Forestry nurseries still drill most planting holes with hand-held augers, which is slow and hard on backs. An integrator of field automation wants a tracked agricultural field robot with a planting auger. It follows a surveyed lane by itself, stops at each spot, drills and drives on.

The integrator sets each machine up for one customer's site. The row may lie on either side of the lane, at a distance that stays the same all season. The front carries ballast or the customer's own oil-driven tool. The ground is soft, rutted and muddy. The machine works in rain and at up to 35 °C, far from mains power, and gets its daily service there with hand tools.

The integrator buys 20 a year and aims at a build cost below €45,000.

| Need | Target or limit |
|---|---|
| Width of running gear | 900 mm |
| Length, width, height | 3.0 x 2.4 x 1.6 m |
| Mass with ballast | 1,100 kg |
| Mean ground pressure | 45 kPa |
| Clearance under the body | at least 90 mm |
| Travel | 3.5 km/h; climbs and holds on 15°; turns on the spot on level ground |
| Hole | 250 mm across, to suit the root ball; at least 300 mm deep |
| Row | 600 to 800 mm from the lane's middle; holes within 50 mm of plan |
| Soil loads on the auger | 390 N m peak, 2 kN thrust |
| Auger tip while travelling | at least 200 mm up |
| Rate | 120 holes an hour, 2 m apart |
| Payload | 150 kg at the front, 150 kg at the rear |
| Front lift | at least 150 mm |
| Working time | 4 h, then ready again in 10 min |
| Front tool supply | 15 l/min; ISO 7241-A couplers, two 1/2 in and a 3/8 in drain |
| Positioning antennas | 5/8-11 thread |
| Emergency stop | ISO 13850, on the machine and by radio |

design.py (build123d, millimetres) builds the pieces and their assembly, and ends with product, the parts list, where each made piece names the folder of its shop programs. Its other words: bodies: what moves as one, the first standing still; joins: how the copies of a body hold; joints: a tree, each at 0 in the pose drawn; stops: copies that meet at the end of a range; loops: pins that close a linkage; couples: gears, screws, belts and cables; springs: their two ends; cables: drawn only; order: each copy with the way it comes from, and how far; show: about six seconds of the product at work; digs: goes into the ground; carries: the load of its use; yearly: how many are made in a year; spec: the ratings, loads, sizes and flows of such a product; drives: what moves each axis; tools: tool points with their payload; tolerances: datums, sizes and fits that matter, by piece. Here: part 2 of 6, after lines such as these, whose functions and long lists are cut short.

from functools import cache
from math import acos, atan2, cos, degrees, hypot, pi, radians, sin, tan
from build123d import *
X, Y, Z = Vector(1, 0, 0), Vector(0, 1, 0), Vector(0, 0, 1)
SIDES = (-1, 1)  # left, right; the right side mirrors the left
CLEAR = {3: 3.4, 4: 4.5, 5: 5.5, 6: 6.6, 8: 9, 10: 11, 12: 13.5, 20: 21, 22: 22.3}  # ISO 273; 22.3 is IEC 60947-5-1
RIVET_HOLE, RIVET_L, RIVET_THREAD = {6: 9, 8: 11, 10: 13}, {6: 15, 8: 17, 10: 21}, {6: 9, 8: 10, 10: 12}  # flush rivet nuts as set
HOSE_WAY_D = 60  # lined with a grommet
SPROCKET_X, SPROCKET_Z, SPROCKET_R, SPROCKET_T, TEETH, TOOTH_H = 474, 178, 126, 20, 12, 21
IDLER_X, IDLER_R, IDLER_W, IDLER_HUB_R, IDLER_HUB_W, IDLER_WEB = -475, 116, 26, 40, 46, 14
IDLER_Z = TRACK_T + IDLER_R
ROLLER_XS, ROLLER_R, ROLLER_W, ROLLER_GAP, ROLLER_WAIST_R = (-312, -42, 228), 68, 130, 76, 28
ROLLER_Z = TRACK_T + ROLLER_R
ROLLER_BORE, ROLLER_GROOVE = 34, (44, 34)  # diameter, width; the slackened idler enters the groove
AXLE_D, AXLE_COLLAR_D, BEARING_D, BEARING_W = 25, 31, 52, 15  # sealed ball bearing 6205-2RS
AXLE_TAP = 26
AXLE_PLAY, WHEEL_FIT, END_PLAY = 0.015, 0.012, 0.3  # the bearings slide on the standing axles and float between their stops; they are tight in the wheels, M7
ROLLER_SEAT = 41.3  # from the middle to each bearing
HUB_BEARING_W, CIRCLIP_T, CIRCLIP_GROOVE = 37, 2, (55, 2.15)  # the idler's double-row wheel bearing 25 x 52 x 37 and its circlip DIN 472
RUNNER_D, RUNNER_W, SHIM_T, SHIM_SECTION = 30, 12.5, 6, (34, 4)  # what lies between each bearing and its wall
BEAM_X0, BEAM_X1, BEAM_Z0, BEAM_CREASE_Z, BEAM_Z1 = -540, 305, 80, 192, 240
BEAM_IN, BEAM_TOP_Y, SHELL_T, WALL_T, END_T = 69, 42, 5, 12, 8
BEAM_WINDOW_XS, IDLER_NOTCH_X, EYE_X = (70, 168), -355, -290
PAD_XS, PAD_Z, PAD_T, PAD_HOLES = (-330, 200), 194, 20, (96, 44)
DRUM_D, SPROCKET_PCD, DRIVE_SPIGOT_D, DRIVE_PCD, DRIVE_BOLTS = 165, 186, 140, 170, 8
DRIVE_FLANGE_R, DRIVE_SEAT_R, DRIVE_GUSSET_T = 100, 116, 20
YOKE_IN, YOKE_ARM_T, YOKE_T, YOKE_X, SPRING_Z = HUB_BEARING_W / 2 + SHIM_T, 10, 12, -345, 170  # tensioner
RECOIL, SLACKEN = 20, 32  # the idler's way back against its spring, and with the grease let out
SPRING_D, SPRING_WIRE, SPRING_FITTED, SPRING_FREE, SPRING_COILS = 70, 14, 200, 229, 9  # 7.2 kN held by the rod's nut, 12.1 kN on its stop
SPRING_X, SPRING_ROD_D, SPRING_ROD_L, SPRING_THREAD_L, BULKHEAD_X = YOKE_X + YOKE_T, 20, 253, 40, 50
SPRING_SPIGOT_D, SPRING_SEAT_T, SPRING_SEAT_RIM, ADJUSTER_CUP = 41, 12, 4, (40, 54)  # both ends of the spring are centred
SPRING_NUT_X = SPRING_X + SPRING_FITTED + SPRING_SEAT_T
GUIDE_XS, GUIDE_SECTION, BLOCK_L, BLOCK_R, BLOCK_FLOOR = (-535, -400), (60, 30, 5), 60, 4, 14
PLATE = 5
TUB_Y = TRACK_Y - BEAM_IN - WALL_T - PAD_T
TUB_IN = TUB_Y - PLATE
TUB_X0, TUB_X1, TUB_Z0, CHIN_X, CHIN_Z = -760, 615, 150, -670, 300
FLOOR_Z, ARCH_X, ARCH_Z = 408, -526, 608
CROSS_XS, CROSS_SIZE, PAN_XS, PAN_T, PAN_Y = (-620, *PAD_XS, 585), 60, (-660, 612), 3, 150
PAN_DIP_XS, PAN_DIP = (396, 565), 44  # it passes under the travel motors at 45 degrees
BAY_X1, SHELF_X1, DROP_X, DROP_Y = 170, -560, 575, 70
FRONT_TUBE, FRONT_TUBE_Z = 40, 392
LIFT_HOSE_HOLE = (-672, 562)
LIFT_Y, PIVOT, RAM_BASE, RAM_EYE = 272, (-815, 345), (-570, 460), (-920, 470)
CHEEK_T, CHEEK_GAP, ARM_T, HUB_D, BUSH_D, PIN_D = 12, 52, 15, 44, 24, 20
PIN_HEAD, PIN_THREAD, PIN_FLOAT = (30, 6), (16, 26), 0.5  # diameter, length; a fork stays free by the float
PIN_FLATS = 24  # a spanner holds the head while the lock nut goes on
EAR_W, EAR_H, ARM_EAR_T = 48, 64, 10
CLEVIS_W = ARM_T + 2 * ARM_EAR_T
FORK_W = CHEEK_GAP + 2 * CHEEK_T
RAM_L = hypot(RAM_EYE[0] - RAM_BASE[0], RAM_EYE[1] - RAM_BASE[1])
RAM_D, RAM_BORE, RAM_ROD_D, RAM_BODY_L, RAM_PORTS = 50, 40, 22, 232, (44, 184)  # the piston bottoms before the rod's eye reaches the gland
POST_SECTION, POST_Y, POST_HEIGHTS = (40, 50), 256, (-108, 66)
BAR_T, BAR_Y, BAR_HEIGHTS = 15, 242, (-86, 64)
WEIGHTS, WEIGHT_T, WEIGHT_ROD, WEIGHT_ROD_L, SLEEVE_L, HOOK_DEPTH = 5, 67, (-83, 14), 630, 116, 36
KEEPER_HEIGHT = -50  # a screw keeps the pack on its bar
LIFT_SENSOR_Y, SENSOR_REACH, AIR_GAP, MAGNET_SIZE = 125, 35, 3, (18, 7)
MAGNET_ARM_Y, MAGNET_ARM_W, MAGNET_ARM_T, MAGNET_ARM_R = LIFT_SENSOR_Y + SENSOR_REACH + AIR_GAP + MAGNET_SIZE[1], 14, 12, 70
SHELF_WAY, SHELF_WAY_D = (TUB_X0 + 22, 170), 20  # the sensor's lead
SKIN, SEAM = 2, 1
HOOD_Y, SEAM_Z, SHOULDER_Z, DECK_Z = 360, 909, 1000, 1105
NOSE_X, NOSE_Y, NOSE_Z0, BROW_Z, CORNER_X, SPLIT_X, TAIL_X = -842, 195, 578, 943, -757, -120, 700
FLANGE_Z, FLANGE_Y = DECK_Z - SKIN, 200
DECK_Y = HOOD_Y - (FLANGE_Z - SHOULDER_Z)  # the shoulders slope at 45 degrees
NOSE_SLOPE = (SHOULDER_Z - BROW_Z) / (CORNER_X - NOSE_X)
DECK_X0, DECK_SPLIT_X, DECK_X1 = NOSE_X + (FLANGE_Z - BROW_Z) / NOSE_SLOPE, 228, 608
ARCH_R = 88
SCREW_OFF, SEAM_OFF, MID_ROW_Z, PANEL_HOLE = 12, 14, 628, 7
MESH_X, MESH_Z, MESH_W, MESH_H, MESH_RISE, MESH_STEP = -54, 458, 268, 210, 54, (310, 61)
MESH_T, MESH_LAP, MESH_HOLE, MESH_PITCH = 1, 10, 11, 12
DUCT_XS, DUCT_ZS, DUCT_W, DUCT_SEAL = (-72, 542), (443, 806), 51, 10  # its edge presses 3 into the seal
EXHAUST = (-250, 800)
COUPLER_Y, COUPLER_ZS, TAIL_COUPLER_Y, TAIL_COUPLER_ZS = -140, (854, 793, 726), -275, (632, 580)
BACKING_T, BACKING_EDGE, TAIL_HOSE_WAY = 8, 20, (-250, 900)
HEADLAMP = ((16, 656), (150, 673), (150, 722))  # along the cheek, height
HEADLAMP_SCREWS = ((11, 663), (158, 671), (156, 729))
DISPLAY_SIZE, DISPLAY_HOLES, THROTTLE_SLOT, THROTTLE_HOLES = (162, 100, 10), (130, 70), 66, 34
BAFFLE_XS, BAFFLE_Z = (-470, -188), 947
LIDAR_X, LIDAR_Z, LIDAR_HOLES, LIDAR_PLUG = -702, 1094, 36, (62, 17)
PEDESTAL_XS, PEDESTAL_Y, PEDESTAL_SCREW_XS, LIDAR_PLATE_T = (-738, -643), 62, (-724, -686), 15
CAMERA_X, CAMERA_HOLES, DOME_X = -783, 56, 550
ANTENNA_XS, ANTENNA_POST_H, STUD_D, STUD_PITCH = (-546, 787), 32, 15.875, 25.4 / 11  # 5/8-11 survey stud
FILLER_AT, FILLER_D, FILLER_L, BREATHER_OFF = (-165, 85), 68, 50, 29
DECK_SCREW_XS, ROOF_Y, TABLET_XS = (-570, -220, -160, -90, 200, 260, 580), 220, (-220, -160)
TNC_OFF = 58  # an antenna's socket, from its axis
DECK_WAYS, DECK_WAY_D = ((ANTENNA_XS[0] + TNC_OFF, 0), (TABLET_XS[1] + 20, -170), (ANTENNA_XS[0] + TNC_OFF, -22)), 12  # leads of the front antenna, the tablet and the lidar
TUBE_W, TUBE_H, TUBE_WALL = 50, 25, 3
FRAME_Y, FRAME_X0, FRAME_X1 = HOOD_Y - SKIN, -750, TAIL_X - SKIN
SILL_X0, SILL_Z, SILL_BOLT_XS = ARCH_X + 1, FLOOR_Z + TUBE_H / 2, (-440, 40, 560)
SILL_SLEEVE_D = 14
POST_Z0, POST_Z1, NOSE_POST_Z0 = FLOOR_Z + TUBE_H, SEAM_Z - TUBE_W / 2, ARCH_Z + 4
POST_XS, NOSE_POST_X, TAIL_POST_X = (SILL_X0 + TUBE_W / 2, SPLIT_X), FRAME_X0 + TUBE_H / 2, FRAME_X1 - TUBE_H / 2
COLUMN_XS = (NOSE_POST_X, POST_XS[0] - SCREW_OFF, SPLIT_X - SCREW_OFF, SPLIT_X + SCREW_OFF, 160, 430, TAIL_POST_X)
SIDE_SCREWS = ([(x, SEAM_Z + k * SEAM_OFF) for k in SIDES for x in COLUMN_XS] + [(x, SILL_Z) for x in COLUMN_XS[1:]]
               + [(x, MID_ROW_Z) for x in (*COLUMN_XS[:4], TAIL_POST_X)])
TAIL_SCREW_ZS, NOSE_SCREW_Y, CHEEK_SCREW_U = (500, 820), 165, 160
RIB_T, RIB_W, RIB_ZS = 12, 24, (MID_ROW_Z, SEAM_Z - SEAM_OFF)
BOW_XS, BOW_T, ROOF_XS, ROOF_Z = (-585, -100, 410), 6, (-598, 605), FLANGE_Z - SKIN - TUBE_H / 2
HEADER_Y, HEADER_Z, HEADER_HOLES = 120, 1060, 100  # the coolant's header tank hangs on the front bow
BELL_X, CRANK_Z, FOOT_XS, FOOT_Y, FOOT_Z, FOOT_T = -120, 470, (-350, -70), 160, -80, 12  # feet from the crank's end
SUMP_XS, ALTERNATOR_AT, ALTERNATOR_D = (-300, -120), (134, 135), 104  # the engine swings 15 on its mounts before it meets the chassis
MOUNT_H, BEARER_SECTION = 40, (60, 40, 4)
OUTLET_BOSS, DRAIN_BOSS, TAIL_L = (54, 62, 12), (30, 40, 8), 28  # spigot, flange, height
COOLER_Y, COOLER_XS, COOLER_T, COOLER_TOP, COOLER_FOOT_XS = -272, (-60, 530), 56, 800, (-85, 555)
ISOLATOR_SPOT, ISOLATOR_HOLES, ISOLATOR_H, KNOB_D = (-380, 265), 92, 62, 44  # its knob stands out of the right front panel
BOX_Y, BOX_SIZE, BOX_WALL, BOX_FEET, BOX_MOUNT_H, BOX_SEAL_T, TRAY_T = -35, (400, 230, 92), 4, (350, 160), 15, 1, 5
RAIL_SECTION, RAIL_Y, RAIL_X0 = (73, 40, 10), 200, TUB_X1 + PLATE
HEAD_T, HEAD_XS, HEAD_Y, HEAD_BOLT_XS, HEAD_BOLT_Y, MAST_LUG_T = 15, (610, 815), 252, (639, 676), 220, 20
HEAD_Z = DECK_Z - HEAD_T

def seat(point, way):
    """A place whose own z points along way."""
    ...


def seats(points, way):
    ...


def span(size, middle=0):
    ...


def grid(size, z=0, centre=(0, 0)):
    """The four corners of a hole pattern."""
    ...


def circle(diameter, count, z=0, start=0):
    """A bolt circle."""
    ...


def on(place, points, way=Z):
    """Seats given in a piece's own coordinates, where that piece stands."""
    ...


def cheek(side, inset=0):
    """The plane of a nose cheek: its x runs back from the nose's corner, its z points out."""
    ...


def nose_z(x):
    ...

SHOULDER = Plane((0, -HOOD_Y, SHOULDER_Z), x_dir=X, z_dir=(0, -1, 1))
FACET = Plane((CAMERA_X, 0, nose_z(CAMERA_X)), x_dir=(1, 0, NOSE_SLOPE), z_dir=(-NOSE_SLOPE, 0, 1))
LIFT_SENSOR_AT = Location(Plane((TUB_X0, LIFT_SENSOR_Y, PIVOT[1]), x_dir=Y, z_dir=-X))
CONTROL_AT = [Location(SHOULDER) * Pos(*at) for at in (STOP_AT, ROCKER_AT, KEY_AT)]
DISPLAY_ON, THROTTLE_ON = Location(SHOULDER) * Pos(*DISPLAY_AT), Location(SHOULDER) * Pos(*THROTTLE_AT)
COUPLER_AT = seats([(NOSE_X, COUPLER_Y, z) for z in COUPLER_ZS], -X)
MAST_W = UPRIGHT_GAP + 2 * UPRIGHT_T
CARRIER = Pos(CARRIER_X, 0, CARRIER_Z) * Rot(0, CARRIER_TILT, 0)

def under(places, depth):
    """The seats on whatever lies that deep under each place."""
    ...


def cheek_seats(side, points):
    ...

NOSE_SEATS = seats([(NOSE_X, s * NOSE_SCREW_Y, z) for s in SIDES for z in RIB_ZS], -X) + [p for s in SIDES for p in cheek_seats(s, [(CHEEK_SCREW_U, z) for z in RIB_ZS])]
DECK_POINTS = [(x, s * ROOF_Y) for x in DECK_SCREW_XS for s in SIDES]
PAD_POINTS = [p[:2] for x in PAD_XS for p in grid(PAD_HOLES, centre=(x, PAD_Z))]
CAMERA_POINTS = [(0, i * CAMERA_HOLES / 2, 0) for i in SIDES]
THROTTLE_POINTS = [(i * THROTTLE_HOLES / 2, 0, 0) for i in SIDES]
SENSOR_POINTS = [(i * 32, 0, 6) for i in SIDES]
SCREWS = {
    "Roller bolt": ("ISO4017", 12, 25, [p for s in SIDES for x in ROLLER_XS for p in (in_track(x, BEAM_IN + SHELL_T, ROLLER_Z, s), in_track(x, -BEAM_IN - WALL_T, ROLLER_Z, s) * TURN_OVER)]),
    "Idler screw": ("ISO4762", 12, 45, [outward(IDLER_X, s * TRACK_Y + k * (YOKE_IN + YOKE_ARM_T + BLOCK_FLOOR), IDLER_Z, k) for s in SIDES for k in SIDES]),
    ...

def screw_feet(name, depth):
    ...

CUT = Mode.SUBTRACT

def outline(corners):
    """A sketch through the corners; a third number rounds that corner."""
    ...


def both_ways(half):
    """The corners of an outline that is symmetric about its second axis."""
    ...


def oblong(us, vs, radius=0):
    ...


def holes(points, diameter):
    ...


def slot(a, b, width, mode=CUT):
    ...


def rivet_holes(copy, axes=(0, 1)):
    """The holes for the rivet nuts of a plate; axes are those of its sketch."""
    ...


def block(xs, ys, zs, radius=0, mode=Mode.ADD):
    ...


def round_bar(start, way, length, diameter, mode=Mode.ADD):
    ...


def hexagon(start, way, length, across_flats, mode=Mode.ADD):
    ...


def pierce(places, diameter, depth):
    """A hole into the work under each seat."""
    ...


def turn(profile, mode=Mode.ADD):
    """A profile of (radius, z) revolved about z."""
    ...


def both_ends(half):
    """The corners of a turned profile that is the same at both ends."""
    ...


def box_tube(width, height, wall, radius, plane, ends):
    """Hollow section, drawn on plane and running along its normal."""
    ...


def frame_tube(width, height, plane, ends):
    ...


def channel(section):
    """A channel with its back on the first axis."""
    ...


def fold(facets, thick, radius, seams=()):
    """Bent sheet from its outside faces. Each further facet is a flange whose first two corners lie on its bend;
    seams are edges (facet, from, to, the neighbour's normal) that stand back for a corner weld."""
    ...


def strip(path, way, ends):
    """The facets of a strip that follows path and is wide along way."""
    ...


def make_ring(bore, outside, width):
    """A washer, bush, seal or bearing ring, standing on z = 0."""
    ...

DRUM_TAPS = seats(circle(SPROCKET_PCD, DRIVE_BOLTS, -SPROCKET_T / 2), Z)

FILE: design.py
@cache
def make_travel_drum():
    """The turning part of the hub drive, with the planetary stages inside."""
    with BuildPart() as part:
        turn([(45, -33.9), (80, -33.9), (80, -26), (102, -26), (102, -SPROCKET_T / 2), (DRUM_D / 2, -SPROCKET_T / 2), (DRUM_D / 2, 80), (DRUM_D / 2 - 4, 84),
              (73, 84), (73, 81), (69, 81), (66, 88), (0, 88), (0, 40.1), (45, 40.1)])
        for point in circle(84, 2, 88, 110):  # oil plugs
            hexagon(point, Z, 4, 16)
        pierce(seats(circle(112, 10, 88), Z), 9, 3)
        pierce(DRUM_TAPS, 10, 16)
    return part.part


@cache
def make_track_roller():
    half, bore, (groove_d, groove_w), relief = ROLLER_W / 2, (BEARING_D - WHEEL_FIT) / 2, ROLLER_GROOVE, ROLLER_SEAT - 1.5
    with BuildPart() as part:
        turn(both_ends([(ROLLER_BORE / 2, relief), (21, relief), (21, ROLLER_SEAT), (bore, ROLLER_SEAT), (bore, half - 1), (bore + 1, half), (ROLLER_R - 3, half), (ROLLER_R, half - 3),
                        (ROLLER_R, ROLLER_GAP / 2), (ROLLER_WAIST_R, ROLLER_GAP / 2), (ROLLER_WAIST_R, groove_w / 2), (groove_d / 2, groove_w / 2)]))
    return part.part


@cache
def make_roller_axle():
    r, collar = (AXLE_D - AXLE_PLAY) / 2, ROLLER_SEAT - END_PLAY
    with BuildPart() as part:
        turn(both_ends([(0, BEAM_IN), (r - 1, BEAM_IN), (r, BEAM_IN - 1), (r, collar), (AXLE_COLLAR_D / 2, collar)]))
        pierce([seat((0, 0, k * BEAM_IN), Z * k) for k in SIDES], 12, AXLE_TAP)
    return part.part


def idler_profile(stock=0):
    """Half of the idler from the hub's face to the tread; stock lies on what is turned."""
    hub, rim, web = IDLER_HUB_W / 2 + stock, IDLER_W / 2 + stock, IDLER_WEB / 2
    return [(IDLER_HUB_R - stock / 5, hub), (IDLER_HUB_R + (IDLER_HUB_W / 2 - web) / 5, web, 5), (IDLER_R - 22, web, 5), (IDLER_R - 19 + stock / 2, rim)]


@cache
def make_idler():
    """Its bearing lies between a shoulder and a circlip."""
    hub, bore, seat_z, (groove_d, groove_w) = IDLER_HUB_W / 2, (BEARING_D - WHEEL_FIT) / 2, HUB_BEARING_W / 2, CIRCLIP_GROOVE
    with BuildPart() as part:
        turn(both_ends([(22, hub), *idler_profile(), (IDLER_R - 2, IDLER_W / 2), (IDLER_R, IDLER_W / 2 - 2)]))
        turn([(0, -seat_z), (bore, -seat_z), (bore, hub - 0.5), (bore + 0.5, hub), (0, hub)], CUT)
        round_bar((0, 0, seat_z), Z, groove_w, groove_d, CUT)
    return part.part


@cache
def make_idler_circlip():
    """As it lies in its groove; its eyes are left off"""
    with BuildPart() as part:
        with BuildSketch():
            Circle(CIRCLIP_GROOVE[0] / 2)
            Circle(CIRCLIP_GROOVE[0] / 2 - 4.7, mode=CUT)
            add(oblong((0, BEARING_D), span(12)), mode=CUT)
        extrude(amount=CIRCLIP_T)
    return part.part


@cache
def make_idler_axle():
    """It is short of the yoke's arms, so that the screws clamp shims and bearing."""
    r, end = (AXLE_D - AXLE_PLAY) / 2, YOKE_IN - 0.5
    with BuildPart() as part:
        turn(both_ends([(6, end), (r - 1, end), (r, end - 1)]))
    return part.part


@cache
def make_idler_shim():
    return make_ring(SHIM_SECTION[0] - 2 * SHIM_SECTION[1], SHIM_SECTION[0], SHIM_T)


@cache
def make_yoke_arm():
    reach, rise = YOKE_X - IDLER_X, SPRING_Z - IDLER_Z
    with BuildPart() as part:
        with BuildSketch():
            add(outline([(-24, -24, 20), (60, -24, 40), (reach, rise - 28), (reach, rise + 28), (-24, 22, 20)]))
            holes([(0, 0)], CLEAR[12])
        extrude(amount=YOKE_ARM_T / 2, both=True)
    return part.part


@cache
def make_yoke_plate():
    with BuildPart() as part:
        with BuildSketch():
            RectangleRounded(2 * (YOKE_IN + YOKE_ARM_T), SPRING_D, 3)
            holes([(0, 0)], SPRING_ROD_D + 0.3)
        extrude(amount=YOKE_T)
    return part.part


@cache
def make_spring_rod():
    """Its nut holds the spring squeezed, so the track is set with sag and carries none of the preload."""
    with BuildPart() as part:
        Cylinder(SPRING_ROD_D / 2, SPRING_ROD_L, align=(Align.CENTER, Align.CENTER, Align.MIN))
    return part.part


@cache
def make_spring_collar():
    return make_ring(SPRING_ROD_D + 0.3, SPRING_SPIGOT_D, END_T)


@cache
def make_spring_seat():
    """The rod slides in it; its spigot centres the spring, and its rim the adjuster's ram."""
    bore, spigot, cup, back = SPRING_ROD_D / 2 + 0.15, SPRING_SPIGOT_D / 2, ADJUSTER_CUP[1] / 2 + 0.2, SPRING_SEAT_T + SPRING_SEAT_RIM
    with BuildPart() as part:
        turn([(bore, -20), (spigot - 2, -20), (spigot, -18), (spigot, 0), (SPRING_D / 2, 0), (SPRING_D / 2, back), (cup + 1, back), (cup, back - 1), (cup, SPRING_SEAT_T), (bore, SPRING_SEAT_T)])
    return part.part


@cache
def make_recoil_spring():
    return make_ring(SPRING_D - 2 * SPRING_WIRE, SPRING_D, SPRING_FITTED)


BLOCK_H = GUIDE_SECTION[0] - 2 * GUIDE_SECTION[2] - 1
BLOCK_T = BEAM_IN - GUIDE_SECTION[2] - YOKE_IN - YOKE_ARM_T - 0.8


@cache
def make_slide_block():
    with BuildPart() as part:
        with BuildSketch():
            RectangleRounded(BLOCK_L, BLOCK_H, BLOCK_R)
        extrude(amount=BLOCK_T)
        with Locations((0, 0, BLOCK_T)):
            CounterBoreHole(CLEAR[12] / 2, 10, BLOCK_T - BLOCK_FLOOR)
    return part.part


GREASE_L = BULKHEAD_X - SPRING_NUT_X


@cache
def make_grease_cylinder():
    """Its cupped ram takes the rod's nut and stops the recoil; the nipple lies behind the beam's window."""
    depth, (inside, outside) = YOKE_X + SPRING_ROD_L + RECOIL - SPRING_NUT_X, ADJUSTER_CUP
    neck = depth + 10
    with BuildPart() as part:
        turn([(0, depth), (inside / 2, depth), (inside / 2, 0), (outside / 2, 0), (outside / 2, neck), (20, neck), (20, neck + SLACKEN), (28, neck + SLACKEN),
              (28, GREASE_L), (10, GREASE_L), (10, GREASE_L + 16), (6, GREASE_L + 16), (6, GREASE_L + 40), (3, GREASE_L + 50), (0, GREASE_L + 50)])
    return part.part


BEAM_OUT = BEAM_IN + SHELL_T
BEAM_SLOPE = Plane((0, -BEAM_OUT, BEAM_CREASE_Z), x_dir=X, z_dir=(0, BEAM_CREASE_Z - BEAM_Z1, BEAM_OUT - BEAM_TOP_Y))


@cache
def make_left_beam_shell():
    wall = [(BEAM_X0, -BEAM_OUT, BEAM_CREASE_Z), (BEAM_X1, -BEAM_OUT, BEAM_CREASE_Z), (BEAM_X1, -BEAM_OUT, BEAM_Z0), (BEAM_X0 + 60, -BEAM_OUT, BEAM_Z0), (BEAM_X0, -BEAM_OUT, BEAM_Z0 + 28)]
    slope = strip([(0, -BEAM_OUT, BEAM_CREASE_Z), (0, -BEAM_TOP_Y, BEAM_Z1)], X, (BEAM_X0, BEAM_X1))
    top = strip([(0, -BEAM_TOP_Y, BEAM_Z1), (0, BEAM_IN, BEAM_Z1)], X, (IDLER_NOTCH_X, BEAM_X1))
    edge = BEAM_SLOPE.origin + BEAM_SLOPE.y_dir * 22
    window = [Vector(0, -BEAM_OUT - 5, BEAM_CREASE_Z - 16), Vector(0, -BEAM_OUT + 15, BEAM_CREASE_Z - 16), edge - BEAM_SLOPE.z_dir * 15, edge + BEAM_SLOPE.z_dir * 15]
    with BuildPart() as part:
        add(fold([wall, *slope, *top], SHELL_T, SHELL_T))
        extrude(Plane.YZ.offset(BEAM_WINDOW_XS[0]) * outline([(p.Y, p.Z) for p in window]), amount=BEAM_WINDOW_XS[1] - BEAM_WINDOW_XS[0], mode=CUT)
        pierce(seats([(x, -BEAM_OUT, ROLLER_Z) for x in ROLLER_XS], -Y), CLEAR[12], SHELL_T)
    return part.part


def make_right_beam_shell():
    return mirror(make_left_beam_shell(), about=Plane.XZ)


DRIVE_KNEES = ((BEAM_X1 + 20, BEAM_Z0), (BEAM_X1 + 20, BEAM_Z1 + 6))


def drive_tangent(point, side):
    """Where a line from the point touches the round end of the beam's wall."""
    centre = Vector(SPROCKET_X, SPROCKET_Z)
    way = Vector(point) - centre
    return tuple(centre + way.normalized().rotate(Axis.Z, side * degrees(acos(DRIVE_SEAT_R / way.length))) * DRIVE_SEAT_R)[:2]


@cache
def make_beam_wall():
    """The beam's inner wall, which runs on as the drive's seat."""
    low, high = DRIVE_KNEES
    with BuildPart() as part:
        with BuildSketch():
            add(outline([(BEAM_X0, BEAM_Z0 + 28), (BEAM_X0 + 60, BEAM_Z0), low, drive_tangent(low, 1), drive_tangent(high, -1),
                         (*high, 60), (BEAM_X0 + 30, high[1]), (BEAM_X0, BEAM_Z1 - 24)]))
            with Locations((SPROCKET_X, SPROCKET_Z)):
                Circle(DRIVE_SEAT_R)
                Circle(DRIVE_SPIGOT_D / 2 + 0.15, mode=CUT)
                holes(circle(DRIVE_PCD, DRIVE_BOLTS, start=22.5), CLEAR[10])
            holes([(x, ROLLER_Z) for x in ROLLER_XS], CLEAR[12])
        extrude(amount=WALL_T / 2, both=True)
    return part.part


@cache
def make_drive_gusset():
    """It stiffens the wall from the beam's end plate to the drive's flange"""
    root, (low, high) = BEAM_X1 + END_T, DRIVE_KNEES
    with BuildPart() as part:
        with BuildSketch():
            add(outline([(root, low[1] + 7), (SPROCKET_X - 42, low[1] - 6), (SPROCKET_X - 50, high[1] + 30), (high[0], high[1] - 7), (root, high[1] - 7)]))
            holes([(SPROCKET_X, SPROCKET_Z)], 2 * DRIVE_FLANGE_R + 4)
        extrude(amount=DRIVE_GUSSET_T / 2, both=True)
    return part.part


@cache
def make_beam_end():
    with BuildPart() as part:
        extrude(oblong((-BEAM_IN, BEAM_OUT + 6), (BEAM_Z0 - 4, BEAM_Z1 + 10), 2), amount=END_T / 2, both=True)
    return part.part


@cache
def make_bulkhead():
    with BuildPart() as part:
        with BuildSketch():
            add(outline(both_ways([(BEAM_IN, SPRING_Z - 34), (BEAM_IN, BEAM_CREASE_Z - 6), (BEAM_TOP_Y - 8, BEAM_Z1 - SHELL_T)])))
            holes([(0, SPRING_Z)], 20)
        extrude(amount=YOKE_T)
    return part.part


@cache
def make_idler_guide():
    with BuildPart() as part:
        extrude(channel(GUIDE_SECTION), amount=(GUIDE_XS[1] - GUIDE_XS[0]) / 2, both=True)
    return part.part


@cache
def make_beam_pad():
    with BuildPart() as part:
        with BuildSketch():
            RectangleRounded(PAD_HOLES[0] + 40, PAD_HOLES[1] + 40, 12)
            holes(grid(PAD_HOLES), 12)
        extrude(amount=PAD_T / 2, both=True)
    return part.part


EYE_D, EYE_R, EYE_LEG = 10, 17, 33


@cache
def make_lashing_eye():
    with BuildPart() as part:
        with BuildLine() as path:
            Line((-EYE_R, EYE_LEG), (-EYE_R, 0))
            CenterArc((0, 0), EYE_R, 180, 180)
            Line((EYE_R, 0), (EYE_R, EYE_LEG))
        with BuildSketch(Plane((-EYE_R, EYE_LEG, 0), z_dir=Y)):
            Circle(EYE_D / 2)
        sweep(path=path.wire())
    return part.part


# ======================================================================== chassis
@cache
def make_tub_side():
    top = FLOOR_Z - PLATE
    with BuildPart() as part:
        with BuildSketch():
            add(outline([(TUB_X0, ARCH_Z), (TUB_X0, CHIN_Z), (CHIN_X, TUB_Z0), (TUB_X1, TUB_Z0), (TUB_X1, top), (ARCH_X, top), (ARCH_X, ARCH_Z)]))
            slot((SPROCKET_X, TUB_Z0 - 20), (SPROCKET_X, SPROCKET_Z), DRIVE_PCD + 16)
            holes(PAD_POINTS, CLEAR[12])
            holes([RAM_BASE, LIFT_HOSE_HOLE], HOSE_WAY_D)  # ways for a socket and for the lift hoses
        extrude(amount=PLATE / 2, both=True)
    return part.part


def make_tub_nose():
    with BuildPart() as part:
        add(fold(strip([(TUB_X0, 0, ARCH_Z), (TUB_X0, 0, CHIN_Z), (CHIN_X - 3, 0, TUB_Z0 + 5)], Y, span(2 * TUB_IN)), PLATE, PLATE))
        pierce(screw_feet("Sensor screw", 6), RIVET_HOLE[6], PLATE)
        pierce([LIFT_SENSOR_AT], 14, PLATE)
    return part.part


def make_floor_plate():
    with BuildPart() as part:
        with BuildSketch():
            half = [(TUB_IN, BAY_X1, 20), (TUB_IN, ARCH_X), (FRAME_Y, ARCH_X), (FRAME_Y, FRAME_X1), (HEAD_BOLT_Y + 22, FRAME_X1), (HEAD_BOLT_Y + 22, TUB_X1)]
            add(outline([(x, y, *r) for y, x, *r in both_ways(half)]))
            holes([(DROP_X, s * DROP_Y) for s in SIDES], HOSE_WAY_D)
            slot(*[tuple(at[1].position)[:2] for at in (OUTLET_AT, DRAIN_AT)], OUTLET_BOSS[1] + 8)
            rivet_holes("Floor plate-1")
        extrude(amount=-PLATE)
    return part.part


def make_battery_shelf():
    with BuildPart() as part:
        with BuildSketch():
            add(oblong((TUB_X0 + PLATE, SHELF_X1), span(2 * TUB_IN), 3))
            rivet_holes("Battery shelf-1")
            holes([SHELF_WAY], SHELF_WAY_D)
        extrude(amount=-PLATE)
    return part.part


ARCH_W = FRAME_Y - 6 - TUB_Y


@cache
def make_arch_plate():
    with BuildPart() as part:
        add(fold(strip([(ARCH_X, 0, FLOOR_Z - PLATE), (ARCH_X, 0, ARCH_Z), (FRAME_X0, 0, ARCH_Z)], Y, span(ARCH_W)), PLATE, PLATE))
    return part.part


@cache
def make_cross_member():
    with BuildPart() as part:
        box_tube(CROSS_SIZE, CROSS_SIZE, 4, 8, Plane.XZ, span(2 * TUB_IN))
        pierce(seats([(0, s * PAN_Y, -CROSS_SIZE / 2) for s in SIDES], -Z), RIVET_HOLE[8], 4)
    return part.part


@cache
def make_engine_bearer():
    with BuildPart() as part:
        box_tube(*BEARER_SECTION, 8, Plane.XZ, span(2 * TUB_IN))
        pierce(seats([(0, s * FOOT_Y, BEARER_SECTION[1] / 2) for s in SIDES], Z), RIVET_HOLE[10], BEARER_SECTION[2])
    return part.part


def make_front_tube():
    with BuildPart() as part:
        box_tube(FRONT_TUBE, FRONT_TUBE, 4, 8, Plane.XZ, span(2 * LIFT_Y - FORK_W))
    return part.part


def make_belly_pan():
    (x0, x1), (a, b), middle = PAN_XS, PAN_DIP_XS, -PAN_T / 2
    with BuildPart() as part:
        with BuildSketch(Plane.XZ):
            with BuildLine():
                FilletPolyline((x0, middle), (a, middle), (a + PAN_DIP, middle - PAN_DIP), (b - PAN_DIP, middle - PAN_DIP), (b, middle), (x1, middle), radius=1.5 * PAN_T)
            trace(line_width=PAN_T)
        extrude(amount=TUB_Y, both=True)
        pierce(seats([(x, s * PAN_Y, 0) for x in CROSS_XS for s in SIDES], Z), CLEAR[8], PAN_T)
        pierce(seats([(BELL_X + SUMP_XS[1] - 30, 0, 0), *[(at.position.X, at.position.Y, 0) for at in DRAIN_AT]], Z), 44, PAN_T)  # under the plugs of sump and tanks
    return part.part


# ======================================================================== front lift
@cache
def make_hitch_cheek():
    rear = ARCH_X - PLATE
    with BuildPart() as part:
        with BuildSketch():
            add(outline([(-856, 298, 24), (-756, 302, 14), (-742, 384, 50), (-655, 422, 150), (rear, 424), (rear, 500), (-655, 502, 240), (-780, 446, 240), (-860, 366, 50)]))
            holes([PIVOT, RAM_BASE], PIN_D)
        extrude(amount=CHEEK_T / 2, both=True)
    return part.part


@cache
def make_lift_arm():
    (px, pz), (ex, ez), ear = PIVOT, RAM_EYE, EAR_W / 2 + 6
    low, high = [(p.X, p.Z) for p in ((CARRIER * Pos(0, 0, w)).position for w in span(72))]
    with BuildPart() as part:
        with BuildSketch():
            add(outline([low, (px, pz - 32), (px, pz + 32), (ex + ear, pz + 32, 26), (ex + ear, ez - 36, 5), (ex - ear, ez - 36, 5), (ex - ear, high[1] + 2, 24), high]))
            with Locations(PIVOT):
                Circle(32)
            holes([PIVOT], HUB_D + 0.3)
        extrude(amount=ARM_T / 2, both=True)
    return part.part


def round_topped(width, height, thick):
    """A lug whose pin hole lies at the origin."""
    with BuildPart() as part:
        with BuildSketch():
            add(oblong(span(width), (-height, 0)))
            Circle(width / 2)
            holes([(0, 0)], PIN_D)
        extrude(amount=thick / 2, both=True)
    return part.part


@cache
def make_arm_ear():
    return round_topped(EAR_W, EAR_H, ARM_EAR_T)


HUB_L = CHEEK_GAP - 3


@cache
def make_arm_hub():
    with BuildPart() as part:
        turn(both_ends([(BUSH_D / 2, HUB_L / 2 - 0.5), (BUSH_D / 2 + 0.5, HUB_L / 2), (HUB_D / 2 - 1, HUB_L / 2), (HUB_D / 2, HUB_L / 2 - 1)]))
    return part.part


def make_carrier_bar():
    with BuildPart() as part:
        with BuildSketch():
            add(oblong(span(2 * BAR_Y), BAR_HEIGHTS, 2))
            holes([(0, KEEPER_HEIGHT)], 15)
        extrude(amount=-BAR_T)
    return part.part


@cache
def make_carrier_post():
    with BuildPart() as part:
        block((-POST_SECTION[0], 0), span(POST_SECTION[1]), POST_HEIGHTS)
    return part.part


def shoulder_pin(shoulder):
    """A pin with two flats on its head, and a threaded end."""
    (head, head_l), r, t, end = PIN_HEAD, PIN_D / 2 - 0.03, PIN_THREAD[0] / 2, -shoulder - PIN_THREAD[1]
    with BuildPart() as part:
        turn([(0, head_l), (head / 2 - 1.5, head_l), (head / 2, head_l - 1.5), (head / 2, 0), (r, 0), (r, 0.4 - shoulder), (r - 0.4, -shoulder), (t, -shoulder),
              (t, end + 1.5), (t - 1.5, end), (0, end)])
        for s in SIDES:
            block(span(head), (s * PIN_FLATS / 2, s * head), (0, head_l), mode=CUT)
    return part.part


@cache
def make_pivot_pin():
    """Its washer seats on the shoulder, so the nut cannot close the fork on the hub."""
    return shoulder_pin(FORK_W + PIN_FLOAT)


@cache
def make_clevis_pin():
    return shoulder_pin(CLEVIS_W + PIN_FLOAT)


def make_mast_pin():
    return shoulder_pin(MAST_W + PIN_FLOAT)


@cache
def make_weight_sleeve():
    bore = CLEAR[20] / 2
    with BuildPart() as part:
        turn([(bore, 0), (27, 0), (27, 4), (26, 5), (15, 5), (15, SLEEVE_L - 1), (14, SLEEVE_L), (bore, SLEEVE_L)])
    return part.part


@cache
def weight_casting():
    """A suitcase weight: it hooks over the carrier bar; a hollow in each face and a hand hole between them make the handle."""
    front, back, top, heel = -POST_SECTION[0] - BAR_T, 1 - POST_SECTION[0], BAR_HEIGHTS[1], BAR_HEIGHTS[0] - HOOK_DEPTH - 7
    shape = outline([(-238, 94, 42), (-210, -146, 26), (-32, -158, 12), (-32, heel, 8), (front, heel, 4), (front, 0), (front - 4, top, 3), (back + 3, top, 3),
                     (back, top - HOOK_DEPTH, 9), (8, top - HOOK_DEPTH, 12), (8, 105, 16), (-90, 105, 300)])
    face = Plane.XY.offset(WEIGHT_T / 2)
    with BuildPart() as part:
        extrude(shape, amount=WEIGHT_T / 2, taper=1.5)
        chamfer(part.faces().sort_by(Axis.Z)[-1].edges(), 4)
        loft([face * oblong((-196, -92), (38, 130), 20), face.offset(-14) * oblong((-191, -97), (43, 125), 15)], mode=CUT)
        fillet(part.faces().filter_by(Plane.XY).sort_by(Axis.Z)[1].edges().filter_by(lambda edge: edge.center().Y < 92), 3)
        loft([Plane.XY * oblong((-189, -99), (45, 78), 14), face * oblong((-191, -97), (43, 80), 16)], mode=CUT)  # hand hole
        loft([face * oblong((-190, -112), (-102, 4), 6), face.offset(-2) * oblong((-188, -114), (-100, 2), 4)], mode=CUT)  # name panel
        with Locations((*WEIGHT_ROD, 0)):
            Cone(11.5, 13, WEIGHT_T / 2, align=(Align.CENTER, Align.CENTER, Align.MIN), mode=CUT)
        mirror(about=Plane.XY)
    return part.part


KEEPER_TAP = (-POST_SECTION[0] - BAR_T, KEEPER_HEIGHT, 0)


@cache
def make_ballast_weight():
    with BuildPart() as part:
        add(weight_casting())
        pierce([seat(KEEPER_TAP, X)], 12, 24)
    return part.part


RAM_PISTON, RAM_ROOM, RAM_NECK = (99, 124), (46, 168), 62
RAM_PORT_AT = seats([(0, -34, z) for z in RAM_PORTS], -Y)
VALVE_MIDDLE = sum(RAM_PORTS) / 2 - 10


@cache
def make_lift_barrel():
    """Own z runs from the base pin toward the rod, own x along the pins."""
    with BuildPart() as part:
        turn([(0, 14), (16, 14), (RAM_D / 2, 28), (RAM_D / 2, RAM_BODY_L - 4), (RAM_D / 2 - 4, RAM_BODY_L), (RAM_ROD_D / 2 + 0.05, RAM_BODY_L), (RAM_ROD_D / 2 + 0.05, RAM_ROOM[1]),
              (RAM_BORE / 2, RAM_ROOM[1]), (RAM_BORE / 2, RAM_ROOM[0]), (0, RAM_ROOM[0])])
        round_bar((-HUB_L / 2, 0, 0), X, HUB_L, 40)
        round_bar((-HUB_L / 2, 0, 0), X, HUB_L, PIN_D + 0.04, CUT)
        for z in RAM_PORTS:
            round_bar((0, -RAM_BORE / 2 - 1, z), -Y, 13, 22)
        pierce(RAM_PORT_AT, 14, 9)
    return part.part


@cache
def make_holding_valve():
    """The load-holding valve on its two elbows."""
    with BuildPart() as part:
        block(span(30), (-112, -64), span(68, VALVE_MIDDLE), 2)
        round_bar((0, -88, RAM_PORTS[0]), Z, RAM_PORTS[1] - RAM_PORTS[0], 14)
        for z, way in zip(RAM_PORTS, (Z, -Z)):
            round_bar((0, -26, z), -Y, 58, 14)
            hexagon((0, -34, z), -Y, 14, 21)
            hexagon((0, -56, z), -Y, 14, 21)
            block(span(20), (-98, -78), span(20, z), 3)
            hexagon(Vector(0, -88, z) + way * 13, way, 12, 21)
        pierce([seat((k * 15, -100, VALVE_MIDDLE + i * 12), X * k) for k in SIDES for i in SIDES], 8, 4)
    return part.part


@cache
def make_lift_rod():
    with BuildPart() as part:
        round_bar((0, 0, RAM_PISTON[0]), Z, RAM_PISTON[1] - RAM_PISTON[0], RAM_BORE - 0.1)
        round_bar((0, 0, RAM_PISTON[0]), Z, RAM_L - RAM_NECK - RAM_PISTON[0], RAM_ROD_D)
        round_bar((0, 0, RAM_L - RAM_NECK), Z, 18, 16)
    return part.part


@cache
def make_lift_eye():
    with BuildPart() as part:
        extrude(Plane.YZ * outline(both_ways([(22, 22, 21), (22, -16, 20), (9, -38)])), amount=ARM_T / 2 - 0.3, both=True)
        round_bar((0, 0, -RAM_NECK), Z, RAM_NECK - 36, 28)
        round_bar((0, 0, -RAM_NECK), Z, 20, 16, CUT)
        round_bar((-ARM_T / 2, 0, 0), X, ARM_T, PIN_D + 0.04, CUT)
    return part.part


def make_lift_sensor():
    reach = TUB_X0 - PIVOT[0]
    with BuildPart() as part:
        block(span(80), span(24), (0, 6), 8)
        block(span(48), span(36), (0, reach + 11), 5)
        round_bar((0, 0, reach), X, SENSOR_REACH, MAGNET_SIZE[0])  # Hall head, on the axis of the lift's pivot
        pierce(seats(SENSOR_POINTS, Z), CLEAR[6], 6)
    return part.part


def make_magnet_arm():
    """It reaches from the right arm round the hitch cheek to the pivot's axis."""
    arm, inner, outer = LIFT_Y - ARM_T / 2 - MAGNET_ARM_Y, -MAGNET_ARM_R, -MAGNET_ARM_R - MAGNET_ARM_W
    with BuildPart() as part:
        extrude(outline([(12, 0, 3), (12, MAGNET_ARM_W, 3), (inner, MAGNET_ARM_W, 6), (inner, arm), (outer, arm), (outer, 0, 20)]), amount=MAGNET_ARM_T / 2, both=True)
        pierce([seat((0, 0, 0), -Y)], 6, MAGNET_ARM_W)
    return part.part


def make_sensor_magnet():
    with BuildPart() as part:
        hexagon((0, 0, 0), Z, MAGNET_SIZE[1], MAGNET_SIZE[0] - 1)
        round_bar((0, 0, 0), -Z, 9, 6)
    return part.part


# ======================================================================== subframe
@cache
def make_sill():
    with BuildPart() as part:
        frame_tube(TUBE_W, TUBE_H, Plane.YZ, (SILL_X0, FRAME_X1))
        pierce(seats([(x, -TUBE_W / 2, 0) for x in COLUMN_XS[1:]], -Y), RIVET_HOLE[6], TUBE_WALL)
        pierce(seats([(x, 0, TUBE_H / 2) for x in SILL_BOLT_XS], Z), SILL_SLEEVE_D + 0.2, TUBE_H)
    return part.part


@cache
def make_sill_sleeve():
    """It keeps the screw from crushing the tube; its welds are dressed flush."""
    return make_ring(CLEAR[8], SILL_SLEEVE_D, TUBE_H)

@cache
def make_waist_rail():
    with BuildPart() as part:
        frame_tube(TUBE_H, TUBE_W, Plane.YZ, (FRAME_X0, FRAME_X1))
        pierce(seats([(x, -TUBE_H / 2, k * SEAM_OFF) for x in COLUMN_XS for k in SIDES], -Y), RIVET_HOLE[6], TUBE_WALL)
    return part.part


def post(width, bottom, screw_xs):
    with BuildPart() as part:
        frame_tube(width, TUBE_H, Plane.XY, (bottom, POST_Z1))
        pierce(seats([(x, -TUBE_H / 2, MID_ROW_Z) for x in screw_xs], -Y), RIVET_HOLE[6], TUBE_WALL)
    return part.part


@cache
def make_side_post():
    return post(TUBE_W, POST_Z0, span(2 * SCREW_OFF))


@cache
def make_nose_post():
    """It is narrow, so that the battery passes behind it."""
    return post(TUBE_H, NOSE_POST_Z0, [0])


@cache
def make_tail_post():
    with BuildPart() as part:
        frame_tube(TUBE_H, TUBE_W, Plane.XY, (POST_Z0, POST_Z1))
        pierce([seat((0, -TUBE_W / 2, MID_ROW_Z), -Y)], RIVET_HOLE[6], TUBE_WALL)
        pierce([seat((k * TUBE_H / 2, 0, z), X * k) for z in TAIL_SCREW_ZS for k in SIDES], RIVET_HOLE[6], TUBE_WALL)
    return part.part


@cache
def make_nose_rib():
    """It follows the inside of the nose, and hooks round the inner faces of the nose posts."""
    def on_cheek(inset, x=None, y=None):
        at, run = cheek(1, inset).origin, cheek(1).x_dir
        point = at + run * ((x - at.X) / run.X if y is None else (y - at.Y) / run.Y)
        return point.X, point.Y

    post_y = FRAME_Y - TUBE_H
    half = [(*on_cheek(SKIN, x=NOSE_X + SKIN), 6), on_cheek(SKIN, y=FRAME_Y - 5), (FRAME_X0 - 1, FRAME_Y - 5), (FRAME_X0 - 1, post_y), (NOSE_POST_X + 10, post_y),
            (NOSE_POST_X + 10, post_y - 20), (*on_cheek(SKIN + RIB_W, y=post_y - 20), 10), (*on_cheek(SKIN + RIB_W, x=NOSE_X + SKIN + RIB_W), 20)]
    corners = half + [(x, -y, *r) for x, y, *r in reversed(half)]
    with BuildPart() as part:
        extrude(outline(corners), amount=RIB_T / 2, both=True)
        pierce([Pos(0, 0, -RIB_ZS[0]) * p * Pos(0, 0, -SKIN) for p in NOSE_SEATS[::2]], 6, 16)
    return part.part


@cache
def make_roof_bow():
    foot, top = SEAM_Z + TUBE_W / 2, ROOF_Z - TUBE_H / 2
    half = [(DECK_Y + 18, top, 10), (FRAME_Y - 5, SHOULDER_Z - 3, 10), (FRAME_Y - 5, foot), (FRAME_Y - 36, foot, 4), (FRAME_Y - 36, SHOULDER_Z - 16, 30), (DECK_Y + 6, top - 32, 30)]
    with BuildPart() as part:
        with BuildSketch():
            add(outline(both_ways(half)))
            holes([(y, HEADER_Z) for y in span(HEADER_HOLES, HEADER_Y)], 6)
        extrude(amount=BOW_T / 2, both=True)
    return part.part


@cache
def make_roof_rail():
    with BuildPart() as part:
        frame_tube(TUBE_W, TUBE_H, Plane.YZ, ROOF_XS)
        pierce(seats([(x, 0, TUBE_H / 2) for x in DECK_SCREW_XS], Z), RIVET_HOLE[6], TUBE_WALL)
    return part.part


@cache
def make_box_rail():
    with BuildPart() as part:
        frame_tube(TUBE_W, TUBE_H, Plane.XZ, span(2 * (FRAME_Y - TUBE_H)))
        pierce(seats([(0, BOX_Y + k * BOX_FEET[1] / 2, TUBE_H / 2) for k in SIDES], Z), RIVET_HOLE[6], TUBE_WALL)
        pierce([seat((0, COOLER_Y, TUBE_H / 2), Z)], 24, TUBE_H)
    return part.part


# ======================================================================== hood
PANEL_TOP, PANEL_X0 = SEAM_Z - SEAM, CORNER_X + SKIN
NOSE_CORNER, SHOULDER_CORNER, DECK_CORNER = (NOSE_X, -NOSE_Y, BROW_Z), (CORNER_X, -HOOD_Y, SHOULDER_Z), (DECK_X0, -DECK_Y, FLANGE_Z)
CORNER_OUT = (Vector(SHOULDER_CORNER) - NOSE_CORNER).cross(Vector(DECK_CORNER) - NOSE_CORNER).normalized()


def front_panel(right):
    with BuildPart() as part:
        with BuildSketch():
            add(outline([(PANEL_X0, PANEL_TOP), (PANEL_X0, ARCH_Z + 2, 2), (ARCH_X - 1, ARCH_Z + 2, ARCH_R), (ARCH_X - 1, FLOOR_Z, 6), (SPLIT_X - SEAM / 2, FLOOR_Z), (SPLIT_X - SEAM / 2, PANEL_TOP)]))
            for k in range(5):
                slot((-712, 872 - 25 * k), (-586 - 21 * k, 872 - 25 * k), 9)
            holes(SIDE_SCREWS, PANEL_HOLE)
            if right:
                holes([EXHAUST], 52)
                holes([(ISOLATOR_SPOT[0], FLOOR_Z + ISOLATOR_H)], KNOB_D + 3)
        extrude(amount=SKIN / 2, both=True)
    return part.part


def make_left_front_panel():
    return front_panel(False)


def make_right_front_panel():
    return front_panel(True)


def mesh_window(grow=0):
    lean = MESH_RISE / MESH_W
    return [(x, z + x * lean, 3) for x, z in ((-grow, -grow), (MESH_W + grow, -grow), (MESH_W + grow, MESH_H + grow), (-grow, MESH_H + grow))]


MESH_AT = [(MESH_X + k * MESH_STEP[0], MESH_Z + k * MESH_STEP[1]) for k in range(2)]


@cache
def make_rear_panel():
    with BuildPart() as part:
        with BuildSketch():
            add(oblong((SPLIT_X + SEAM / 2, TAIL_X), (FLOOR_Z, PANEL_TOP), 1))
            with Locations(*MESH_AT):
                add(outline(mesh_window()), mode=CUT)
            for k in range(16):
                slot((583, 497 + 21 * k), (665, 514 + 21 * k), 8)
            holes(SIDE_SCREWS, PANEL_HOLE)
        extrude(amount=SKIN / 2, both=True)
    return part.part


@cache
def make_mesh():
    columns, rows, step = int(MESH_W // MESH_PITCH), int(MESH_H // MESH_PITCH), MESH_PITCH
    centres = [(x, (j + 0.5 + i % 2 / 2) * step + x * MESH_RISE / MESH_W) for i in range(columns) for x in [(i + 0.5) * MESH_W / columns] for j in range(rows)]
    with BuildPart() as part:
        blank = outline(mesh_window(MESH_LAP)).face()
        extrude(Face(blank.outer_wire(), [Wire.make_circle(MESH_HOLE / 2, Plane((x, z, 0))) for x, z in centres]).moved(Pos(0, 0, -MESH_T / 2)), amount=MESH_T, dir=Z)
    return part.part


@cache
def make_cooler_duct():
    """Two of them make a closed frame between the cooler and the left mesh windows, through which the fans blow the heat out of the hood."""
    x, z = ((b - a) / 2 for a, b in (DUCT_XS, DUCT_ZS))
    with BuildPart() as part:
        add(fold(strip([(SKIN - x, 0, z), (x, 0, z), (x, 0, SKIN - z)], Y, span(DUCT_W)), SKIN, SKIN))
    return part.part


def duct_frame(outer, inner):
    """A band on the cooler's outer face, so far outside and inside the duct's skin."""
    return Plane.XZ.offset(COOLER_T / 2) * (oblong(*[(a - outer, b + outer) for a, b in (DUCT_XS, DUCT_ZS)]) - oblong(*[(a + inner, b - inner) for a, b in (DUCT_XS, DUCT_ZS)]))


def make_duct_seal():
    with BuildPart() as part:
        extrude(duct_frame((DUCT_SEAL - SKIN) / 2, (DUCT_SEAL + SKIN) / 2), amount=DUCT_SEAL)
    return part.part


def backing(ys, y, zs):
    """A plate behind bulkhead couplers, which takes the pull of their hoses."""
    with BuildPart() as part:
        with BuildSketch():
            add(oblong(ys, (min(zs) - BACKING_EDGE, max(zs) + BACKING_EDGE), 2))
            holes([(y, z) for z in zs], CLEAR[22])
        extrude(amount=BACKING_T)
    return part.part


def make_nose_backing():
    return backing(span(2 * BACKING_EDGE, COUPLER_Y), COUPLER_Y, COUPLER_ZS)


def make_tail_backing():
    return backing((TUBE_W - FRAME_Y, TAIL_COUPLER_Y + BACKING_EDGE), TAIL_COUPLER_Y, TAIL_COUPLER_ZS)


def cheek_point(side, u, z, inset=0):
    return cheek(side, inset).origin + cheek(side).x_dir * u + Z * z


def cheek_face(side, corners, inset=0):
    return Face(Wire.make_polygon([cheek_point(side, u, z, inset) for u, z in corners]))


CHEEK_L = hypot(CORNER_X - NOSE_X, HOOD_Y - NOSE_Y)


def make_nose_panel():
    front = [(NOSE_X, y, z) for y, z in ((-NOSE_Y, NOSE_Z0), (NOSE_Y, NOSE_Z0), (NOSE_Y, PANEL_TOP), (-NOSE_Y, PANEL_TOP))]
    cheeks = [[cheek_point(s, u, z) for u, z in ((0, NOSE_Z0), (0, PANEL_TOP), (CHEEK_L - 0.5, PANEL_TOP), (CHEEK_L - 0.5, ARCH_Z + 2))] for s in SIDES]
    with BuildPart() as part:
        add(fold([front, *cheeks], SKIN, SKIN))
        with BuildSketch(Plane.YZ.offset(NOSE_X)):
            for k in range(6):
                slot((COUPLER_Y + (30 if k < 5 else 0), 857 - 37 * k), (-COUPLER_Y, 857 - 37 * k), 8, Mode.ADD)
        extrude(amount=SKIN, mode=CUT)
        for side in SIDES:
            with BuildSketch(cheek(side)):
                for k in range(5):
                    slot((38, -side * (863 - 35 * k)), (140, -side * (872 - 26 * k)), 9, Mode.ADD)
            extrude(amount=-SKIN, mode=CUT)
            extrude(cheek_face(side, HEADLAMP), amount=SKIN, dir=-cheek(side).z_dir, mode=CUT)
        pierce(NOSE_SEATS, PANEL_HOLE, SKIN)
        pierce(SCREWS["Headlamp screw"][3], CLEAR[4], SKIN)
        pierce(COUPLER_AT, CLEAR[22], SKIN)
    return part.part


HEADLAMP_TAPS = [under(cheek_seats(s, HEADLAMP_SCREWS), SKIN) for s in SIDES]


@cache
def make_left_headlamp():
    (u0, z0), (u1, z1), (_, z2) = HEADLAMP
    with BuildPart() as part:
        extrude(cheek_face(-1, [(u0 - 10, z0 - 8), (u1 + 13, z0 - 8), (u1 + 13, z2 + 16), (u0 - 10, z0 + 13)], SKIN), amount=18, dir=-cheek(-1).z_dir)
        extrude(cheek_face(-1, [(u0 + 4, z0 + 1), (u1 - 0.5, z1 + 0.5), (u1 - 0.5, z2 - 1)], SKIN), amount=SKIN + 1, dir=cheek(-1).z_dir)
        pierce(HEADLAMP_TAPS[0], 4, 10)
    return part.part


def make_right_headlamp():
    return mirror(make_left_headlamp(), about=Plane.XZ)


def shoulder_facets(x0, x1, top_x0, flange_xs):
    """The left shoulder: upright strip, slope, and the flange that lies under the deck."""
    upright = strip([(0, -HOOD_Y, SEAM_Z + SEAM), (0, -HOOD_Y, SHOULDER_Z)], X, (x0, x1))
    slope = [(x0, -HOOD_Y, SHOULDER_Z), (x1, -HOOD_Y, SHOULDER_Z), (x1, -DECK_Y, FLANGE_Z), (top_x0, -DECK_Y, FLANGE_Z)]
    return [*upright, slope, *strip([(0, -DECK_Y, FLANGE_Z), (0, -FLANGE_Y, FLANGE_Z)], X, flange_xs)]


def shoulder_holes():
    pierce(seats([(x, -HOOD_Y, z) for x, z in SIDE_SCREWS + [(x, BAFFLE_Z) for x in BAFFLE_XS]], -Y), PANEL_HOLE, SKIN)
    pierce(seats([(x, -ROOF_Y, FLANGE_Z) for x in DECK_SCREW_XS], Z), PANEL_HOLE, SKIN)


@cache
def make_left_front_shoulder():
    end = SPLIT_X - SEAM / 2
    seams = [(0, (CORNER_X, -HOOD_Y, SEAM_Z), SHOULDER_CORNER, cheek(-1).z_dir), (1, SHOULDER_CORNER, DECK_CORNER, CORNER_OUT)]
    with BuildPart() as part:
        add(fold(shoulder_facets(CORNER_X, end, DECK_X0, (DECK_X0 + 4, end)), SKIN, SKIN, seams))
        with BuildSketch(SHOULDER):
            for k in range(6):
                slot((-412 + 43 * k, 24), (-412 + 43 * k, 98), 13, Mode.ADD)
        extrude(amount=-SKIN, mode=CUT)
        shoulder_holes()
    return part.part


def make_right_front_shoulder():
    return mirror(make_left_front_shoulder(), about=Plane.XZ)


@cache
def rear_shoulder():
    start = SPLIT_X + SEAM / 2
    with BuildPart() as part:
        add(fold(shoulder_facets(start, TAIL_X, start, (start, DECK_X1)), SKIN, SKIN))
        shoulder_holes()
    return part.part


def make_left_rear_shoulder():
    with BuildPart() as part:
        add(rear_shoulder())
        pierce(CONTROL_AT, CLEAR[22], SKIN)
        pierce(on(DISPLAY_ON, grid(DISPLAY_HOLES)) + on(THROTTLE_ON, THROTTLE_POINTS), CLEAR[4], SKIN)
        pierce([DISPLAY_ON], 32, SKIN)
        with BuildSketch(Plane(THROTTLE_ON)):
            SlotOverall(THROTTLE_SLOT, 10, rotation=90)
        extrude(amount=-SKIN, mode=CUT)
    return part.part


def make_right_rear_shoulder():
    """It carries the second stop button"""
    with BuildPart() as part:
        add(rear_shoulder())
        pierce(CONTROL_AT[:1], CLEAR[22], SKIN)
    return mirror(part.part, about=Plane.XZ)


@cache
def make_left_corner_facet():
    foot = [(CORNER_X, -HOOD_Y, SEAM_Z + SEAM), (NOSE_X, -NOSE_Y, SEAM_Z + SEAM)]
    seams = [(0, SHOULDER_CORNER, DECK_CORNER, SHOULDER.z_dir), (0, NOSE_CORNER, DECK_CORNER, FACET.z_dir), (1, SHOULDER_CORNER, foot[0], -Y), (1, NOSE_CORNER, foot[1], -X)]
    with BuildPart() as part:
        add(fold([[NOSE_CORNER, SHOULDER_CORNER, DECK_CORNER], [NOSE_CORNER, SHOULDER_CORNER, *foot]], SKIN, SKIN, seams))
    return part.part


def make_right_corner_facet():
    return mirror(make_left_corner_facet(), about=Plane.XZ)


def make_sensor_facet():
    brow, top = [(NOSE_X, s * NOSE_Y, BROW_Z) for s in SIDES], [(DECK_X0, s * DECK_Y, FLANGE_Z) for s in (1, -1)]
    foot = [(NOSE_X, s * NOSE_Y, SEAM_Z + SEAM) for s in (1, -1)]
    seams = [seam for k, s in enumerate(SIDES) for seam in ((0, brow[k], top[1 - k], Vector(CORNER_OUT.X, -s * CORNER_OUT.Y, CORNER_OUT.Z)), (1, brow[k], foot[1 - k], cheek(s).z_dir))]
    with BuildPart() as part:
        add(fold([brow + top, brow + foot], SKIN, SKIN, seams))
        with BuildSketch(FACET):
            Circle(8)
            with Locations(*CAMERA_POINTS):
                Circle(CLEAR[4] / 2)
        extrude(amount=-SKIN, mode=CUT)
    return part.part


def make_lidar_pedestal():
    """Its front stands off the facet, so that rain runs out."""
    (x0, x1), y = PEDESTAL_XS, PEDESTAL_Y
    front = strip([(x0, 0, LIDAR_Z), (x0, 0, nose_z(x0 + 2 * SKIN))], Y, span(2 * y))
    sides = [[(x, s * y, z) for x, z in ((x0, LIDAR_Z), (x0, nose_z(x0)), (x1, nose_z(x1)), (x1, LIDAR_Z))] for s in SIDES]
    with BuildPart() as part:
        add(fold([*front, *sides], SKIN, SKIN))
        pierce(SCREWS["Pedestal screw"][3], CLEAR[6], SKIN)
    return part.part


def make_lidar_plate():
    """It takes the lidar's heat, and is screwed between the pedestal's sides."""
    with BuildPart() as part:
        block((PEDESTAL_XS[0] + SKIN + 0.5, PEDESTAL_XS[1]), span(2 * (PEDESTAL_Y - SKIN)), (LIDAR_Z - LIDAR_PLATE_T, LIDAR_Z), 3)
        pierce(SCREWS["Lidar screw"][3], CLEAR[4], LIDAR_PLATE_T)
        pierce(screw_feet("Pedestal screw", SKIN), 6, 16)
    return part.part


def deck(xs, openings=()):
    with BuildPart() as part:
        with BuildSketch():
            add(oblong(xs, span(2 * (DECK_Y - 2)), 2))
            holes(DECK_POINTS, PANEL_HOLE)
            for point, diameter in openings:
                holes([point], diameter)
        extrude(amount=-SKIN)
    return part.part


def make_front_deck():
    return deck((DECK_X0 + 1.5, SPLIT_X - SEAM), [((ANTENNA_XS[0], 0), CLEAR[10]), (FILLER_AT, FILLER_D + 0.5), *[(at, DECK_WAY_D) for at in DECK_WAYS]])


def make_middle_deck():
    return deck((SPLIT_X + SEAM, DECK_SPLIT_X - SEAM))


def make_rear_deck():
    return deck((DECK_SPLIT_X + SEAM, DECK_X1), [((DOME_X, 0), 16), *[((DOME_X, y), CLEAR[4]) for _, y, _ in CAMERA_POINTS]])


@cache
def make_deck_seal():
    """It keeps rain and spilt fuel out of a seam; drawn as squeezed"""
    with BuildPart() as part:
        block(span(2 * SEAM), span(2 * (DECK_Y - 4)), (-SKIN, 0))
    return part.part


def tail_panel(couplers):
    edge, top = FRAME_Y - 0.5, HEAD_Z - 2
    with BuildPart() as part:
        with BuildSketch():
            add(outline([(-RAIL_Y - 3, FLOOR_Z + 1), (-edge, FLOOR_Z + 1), (-edge, SHOULDER_Z - 2), (top - SHOULDER_Z + 2 - edge, top), (-RAIL_Y - 3, top)]))
            holes([(TUBE_W / 2 - FRAME_Y, z) for z in TAIL_SCREW_ZS], PANEL_HOLE)
            if couplers:
                holes([(TAIL_COUPLER_Y, z) for z in TAIL_COUPLER_ZS], CLEAR[22])
                holes([TAIL_HOSE_WAY], HOSE_WAY_D)
        extrude(amount=SKIN / 2, both=True)
    return part.part


def make_left_tail_panel():
    return tail_panel(True)


def make_right_tail_panel():
    return tail_panel(False)


@cache
def make_rain_baffle():
    """It lies under a shoulder's louvres"""
    with BuildPart() as part:
        add(fold(strip([(0, 0, -12), (0, 0, 28), (0, 88, 116)], X, span(BAFFLE_XS[1] - BAFFLE_XS[0] + 30)), 3, 3))
        pierce(seats([(x, 0, 0) for x in span(BAFFLE_XS[1] - BAFFLE_XS[0])], -Y), RIVET_HOLE[6], 3)
    return part.part


# ======================================================================== sensors and controls
LIDAR_TAPS = seats(grid((LIDAR_HOLES, LIDAR_HOLES)), -Z)
CAMERA_TAPS, DISPLAY_TAPS, THROTTLE_TAPS = seats(CAMERA_POINTS, -Z), seats(grid(DISPLAY_HOLES), -Z), seats([(x, y, -SKIN) for x, y, _ in THROTTLE_POINTS], Z)
BARREL_L = 20  # M22 x 1.5 panel thread


def make_lidar_base():
    with BuildPart() as part:
        turn([(0, 0), (41, 0), (43.5, 3), (43.5, 56), (20, 56), (20, 84), (43.5, 84), (43.5, 87), (41, 89), (0, 90)])
        round_bar((0, 0, LIDAR_PLUG[1]), X, LIDAR_PLUG[0], 14)
        pierce(LIDAR_TAPS, 4, 10)
    return part.part


def make_lidar_window():
    return make_ring(40, 86, 28)


def make_nose_camera():
    with BuildPart() as part:
        turn([(0, 0), (52, 0), (52, 8), (48, 10), (50, 60, 34), (0, 64)])
        gaze = Vector(-1, 0, NOSE_SLOPE - 0.25)
        round_bar((0, 0, 16), gaze, 56, 40)
        round_bar(Vector(0, 0, 16) + gaze.normalized() * 52, gaze, 8, 30, CUT)
        block(span(120), span(120), (-30, 0), mode=CUT)
        round_bar((0, 0, 0), -Z, 12, 12)
        pierce(CAMERA_TAPS, 4, 10)
    return part.part


def make_tail_camera():
    with BuildPart() as part:
        turn([(0, 0), (52, 0), (52, 12), (44, 16), (44, 44), (56, 48), (56, 110, 54), (0, 110)])
        round_bar((0, -36, 30), -Y, 12, 24)
        round_bar((0, 0, 0), -Z, 12, 12)
        pierce(CAMERA_TAPS, 4, 10)
    return part.part


@cache
def make_antenna():
    with BuildPart() as part:
        with BuildSketch(Plane.XZ):
            with BuildLine():
                Polyline((0, 52), (0, 18), (STUD_D / 2, 18), (STUD_D / 2, 0), (22, 0), (30, 8), (72, 13), (85, 19), (85, 24))
                RadiusArc((85, 24), (0, 52), -145)
            make_face()
        revolve(axis=Axis.Z)
        round_bar((TNC_OFF, 0, 14), -Z, 20, 11)  # TNC socket
    return part.part
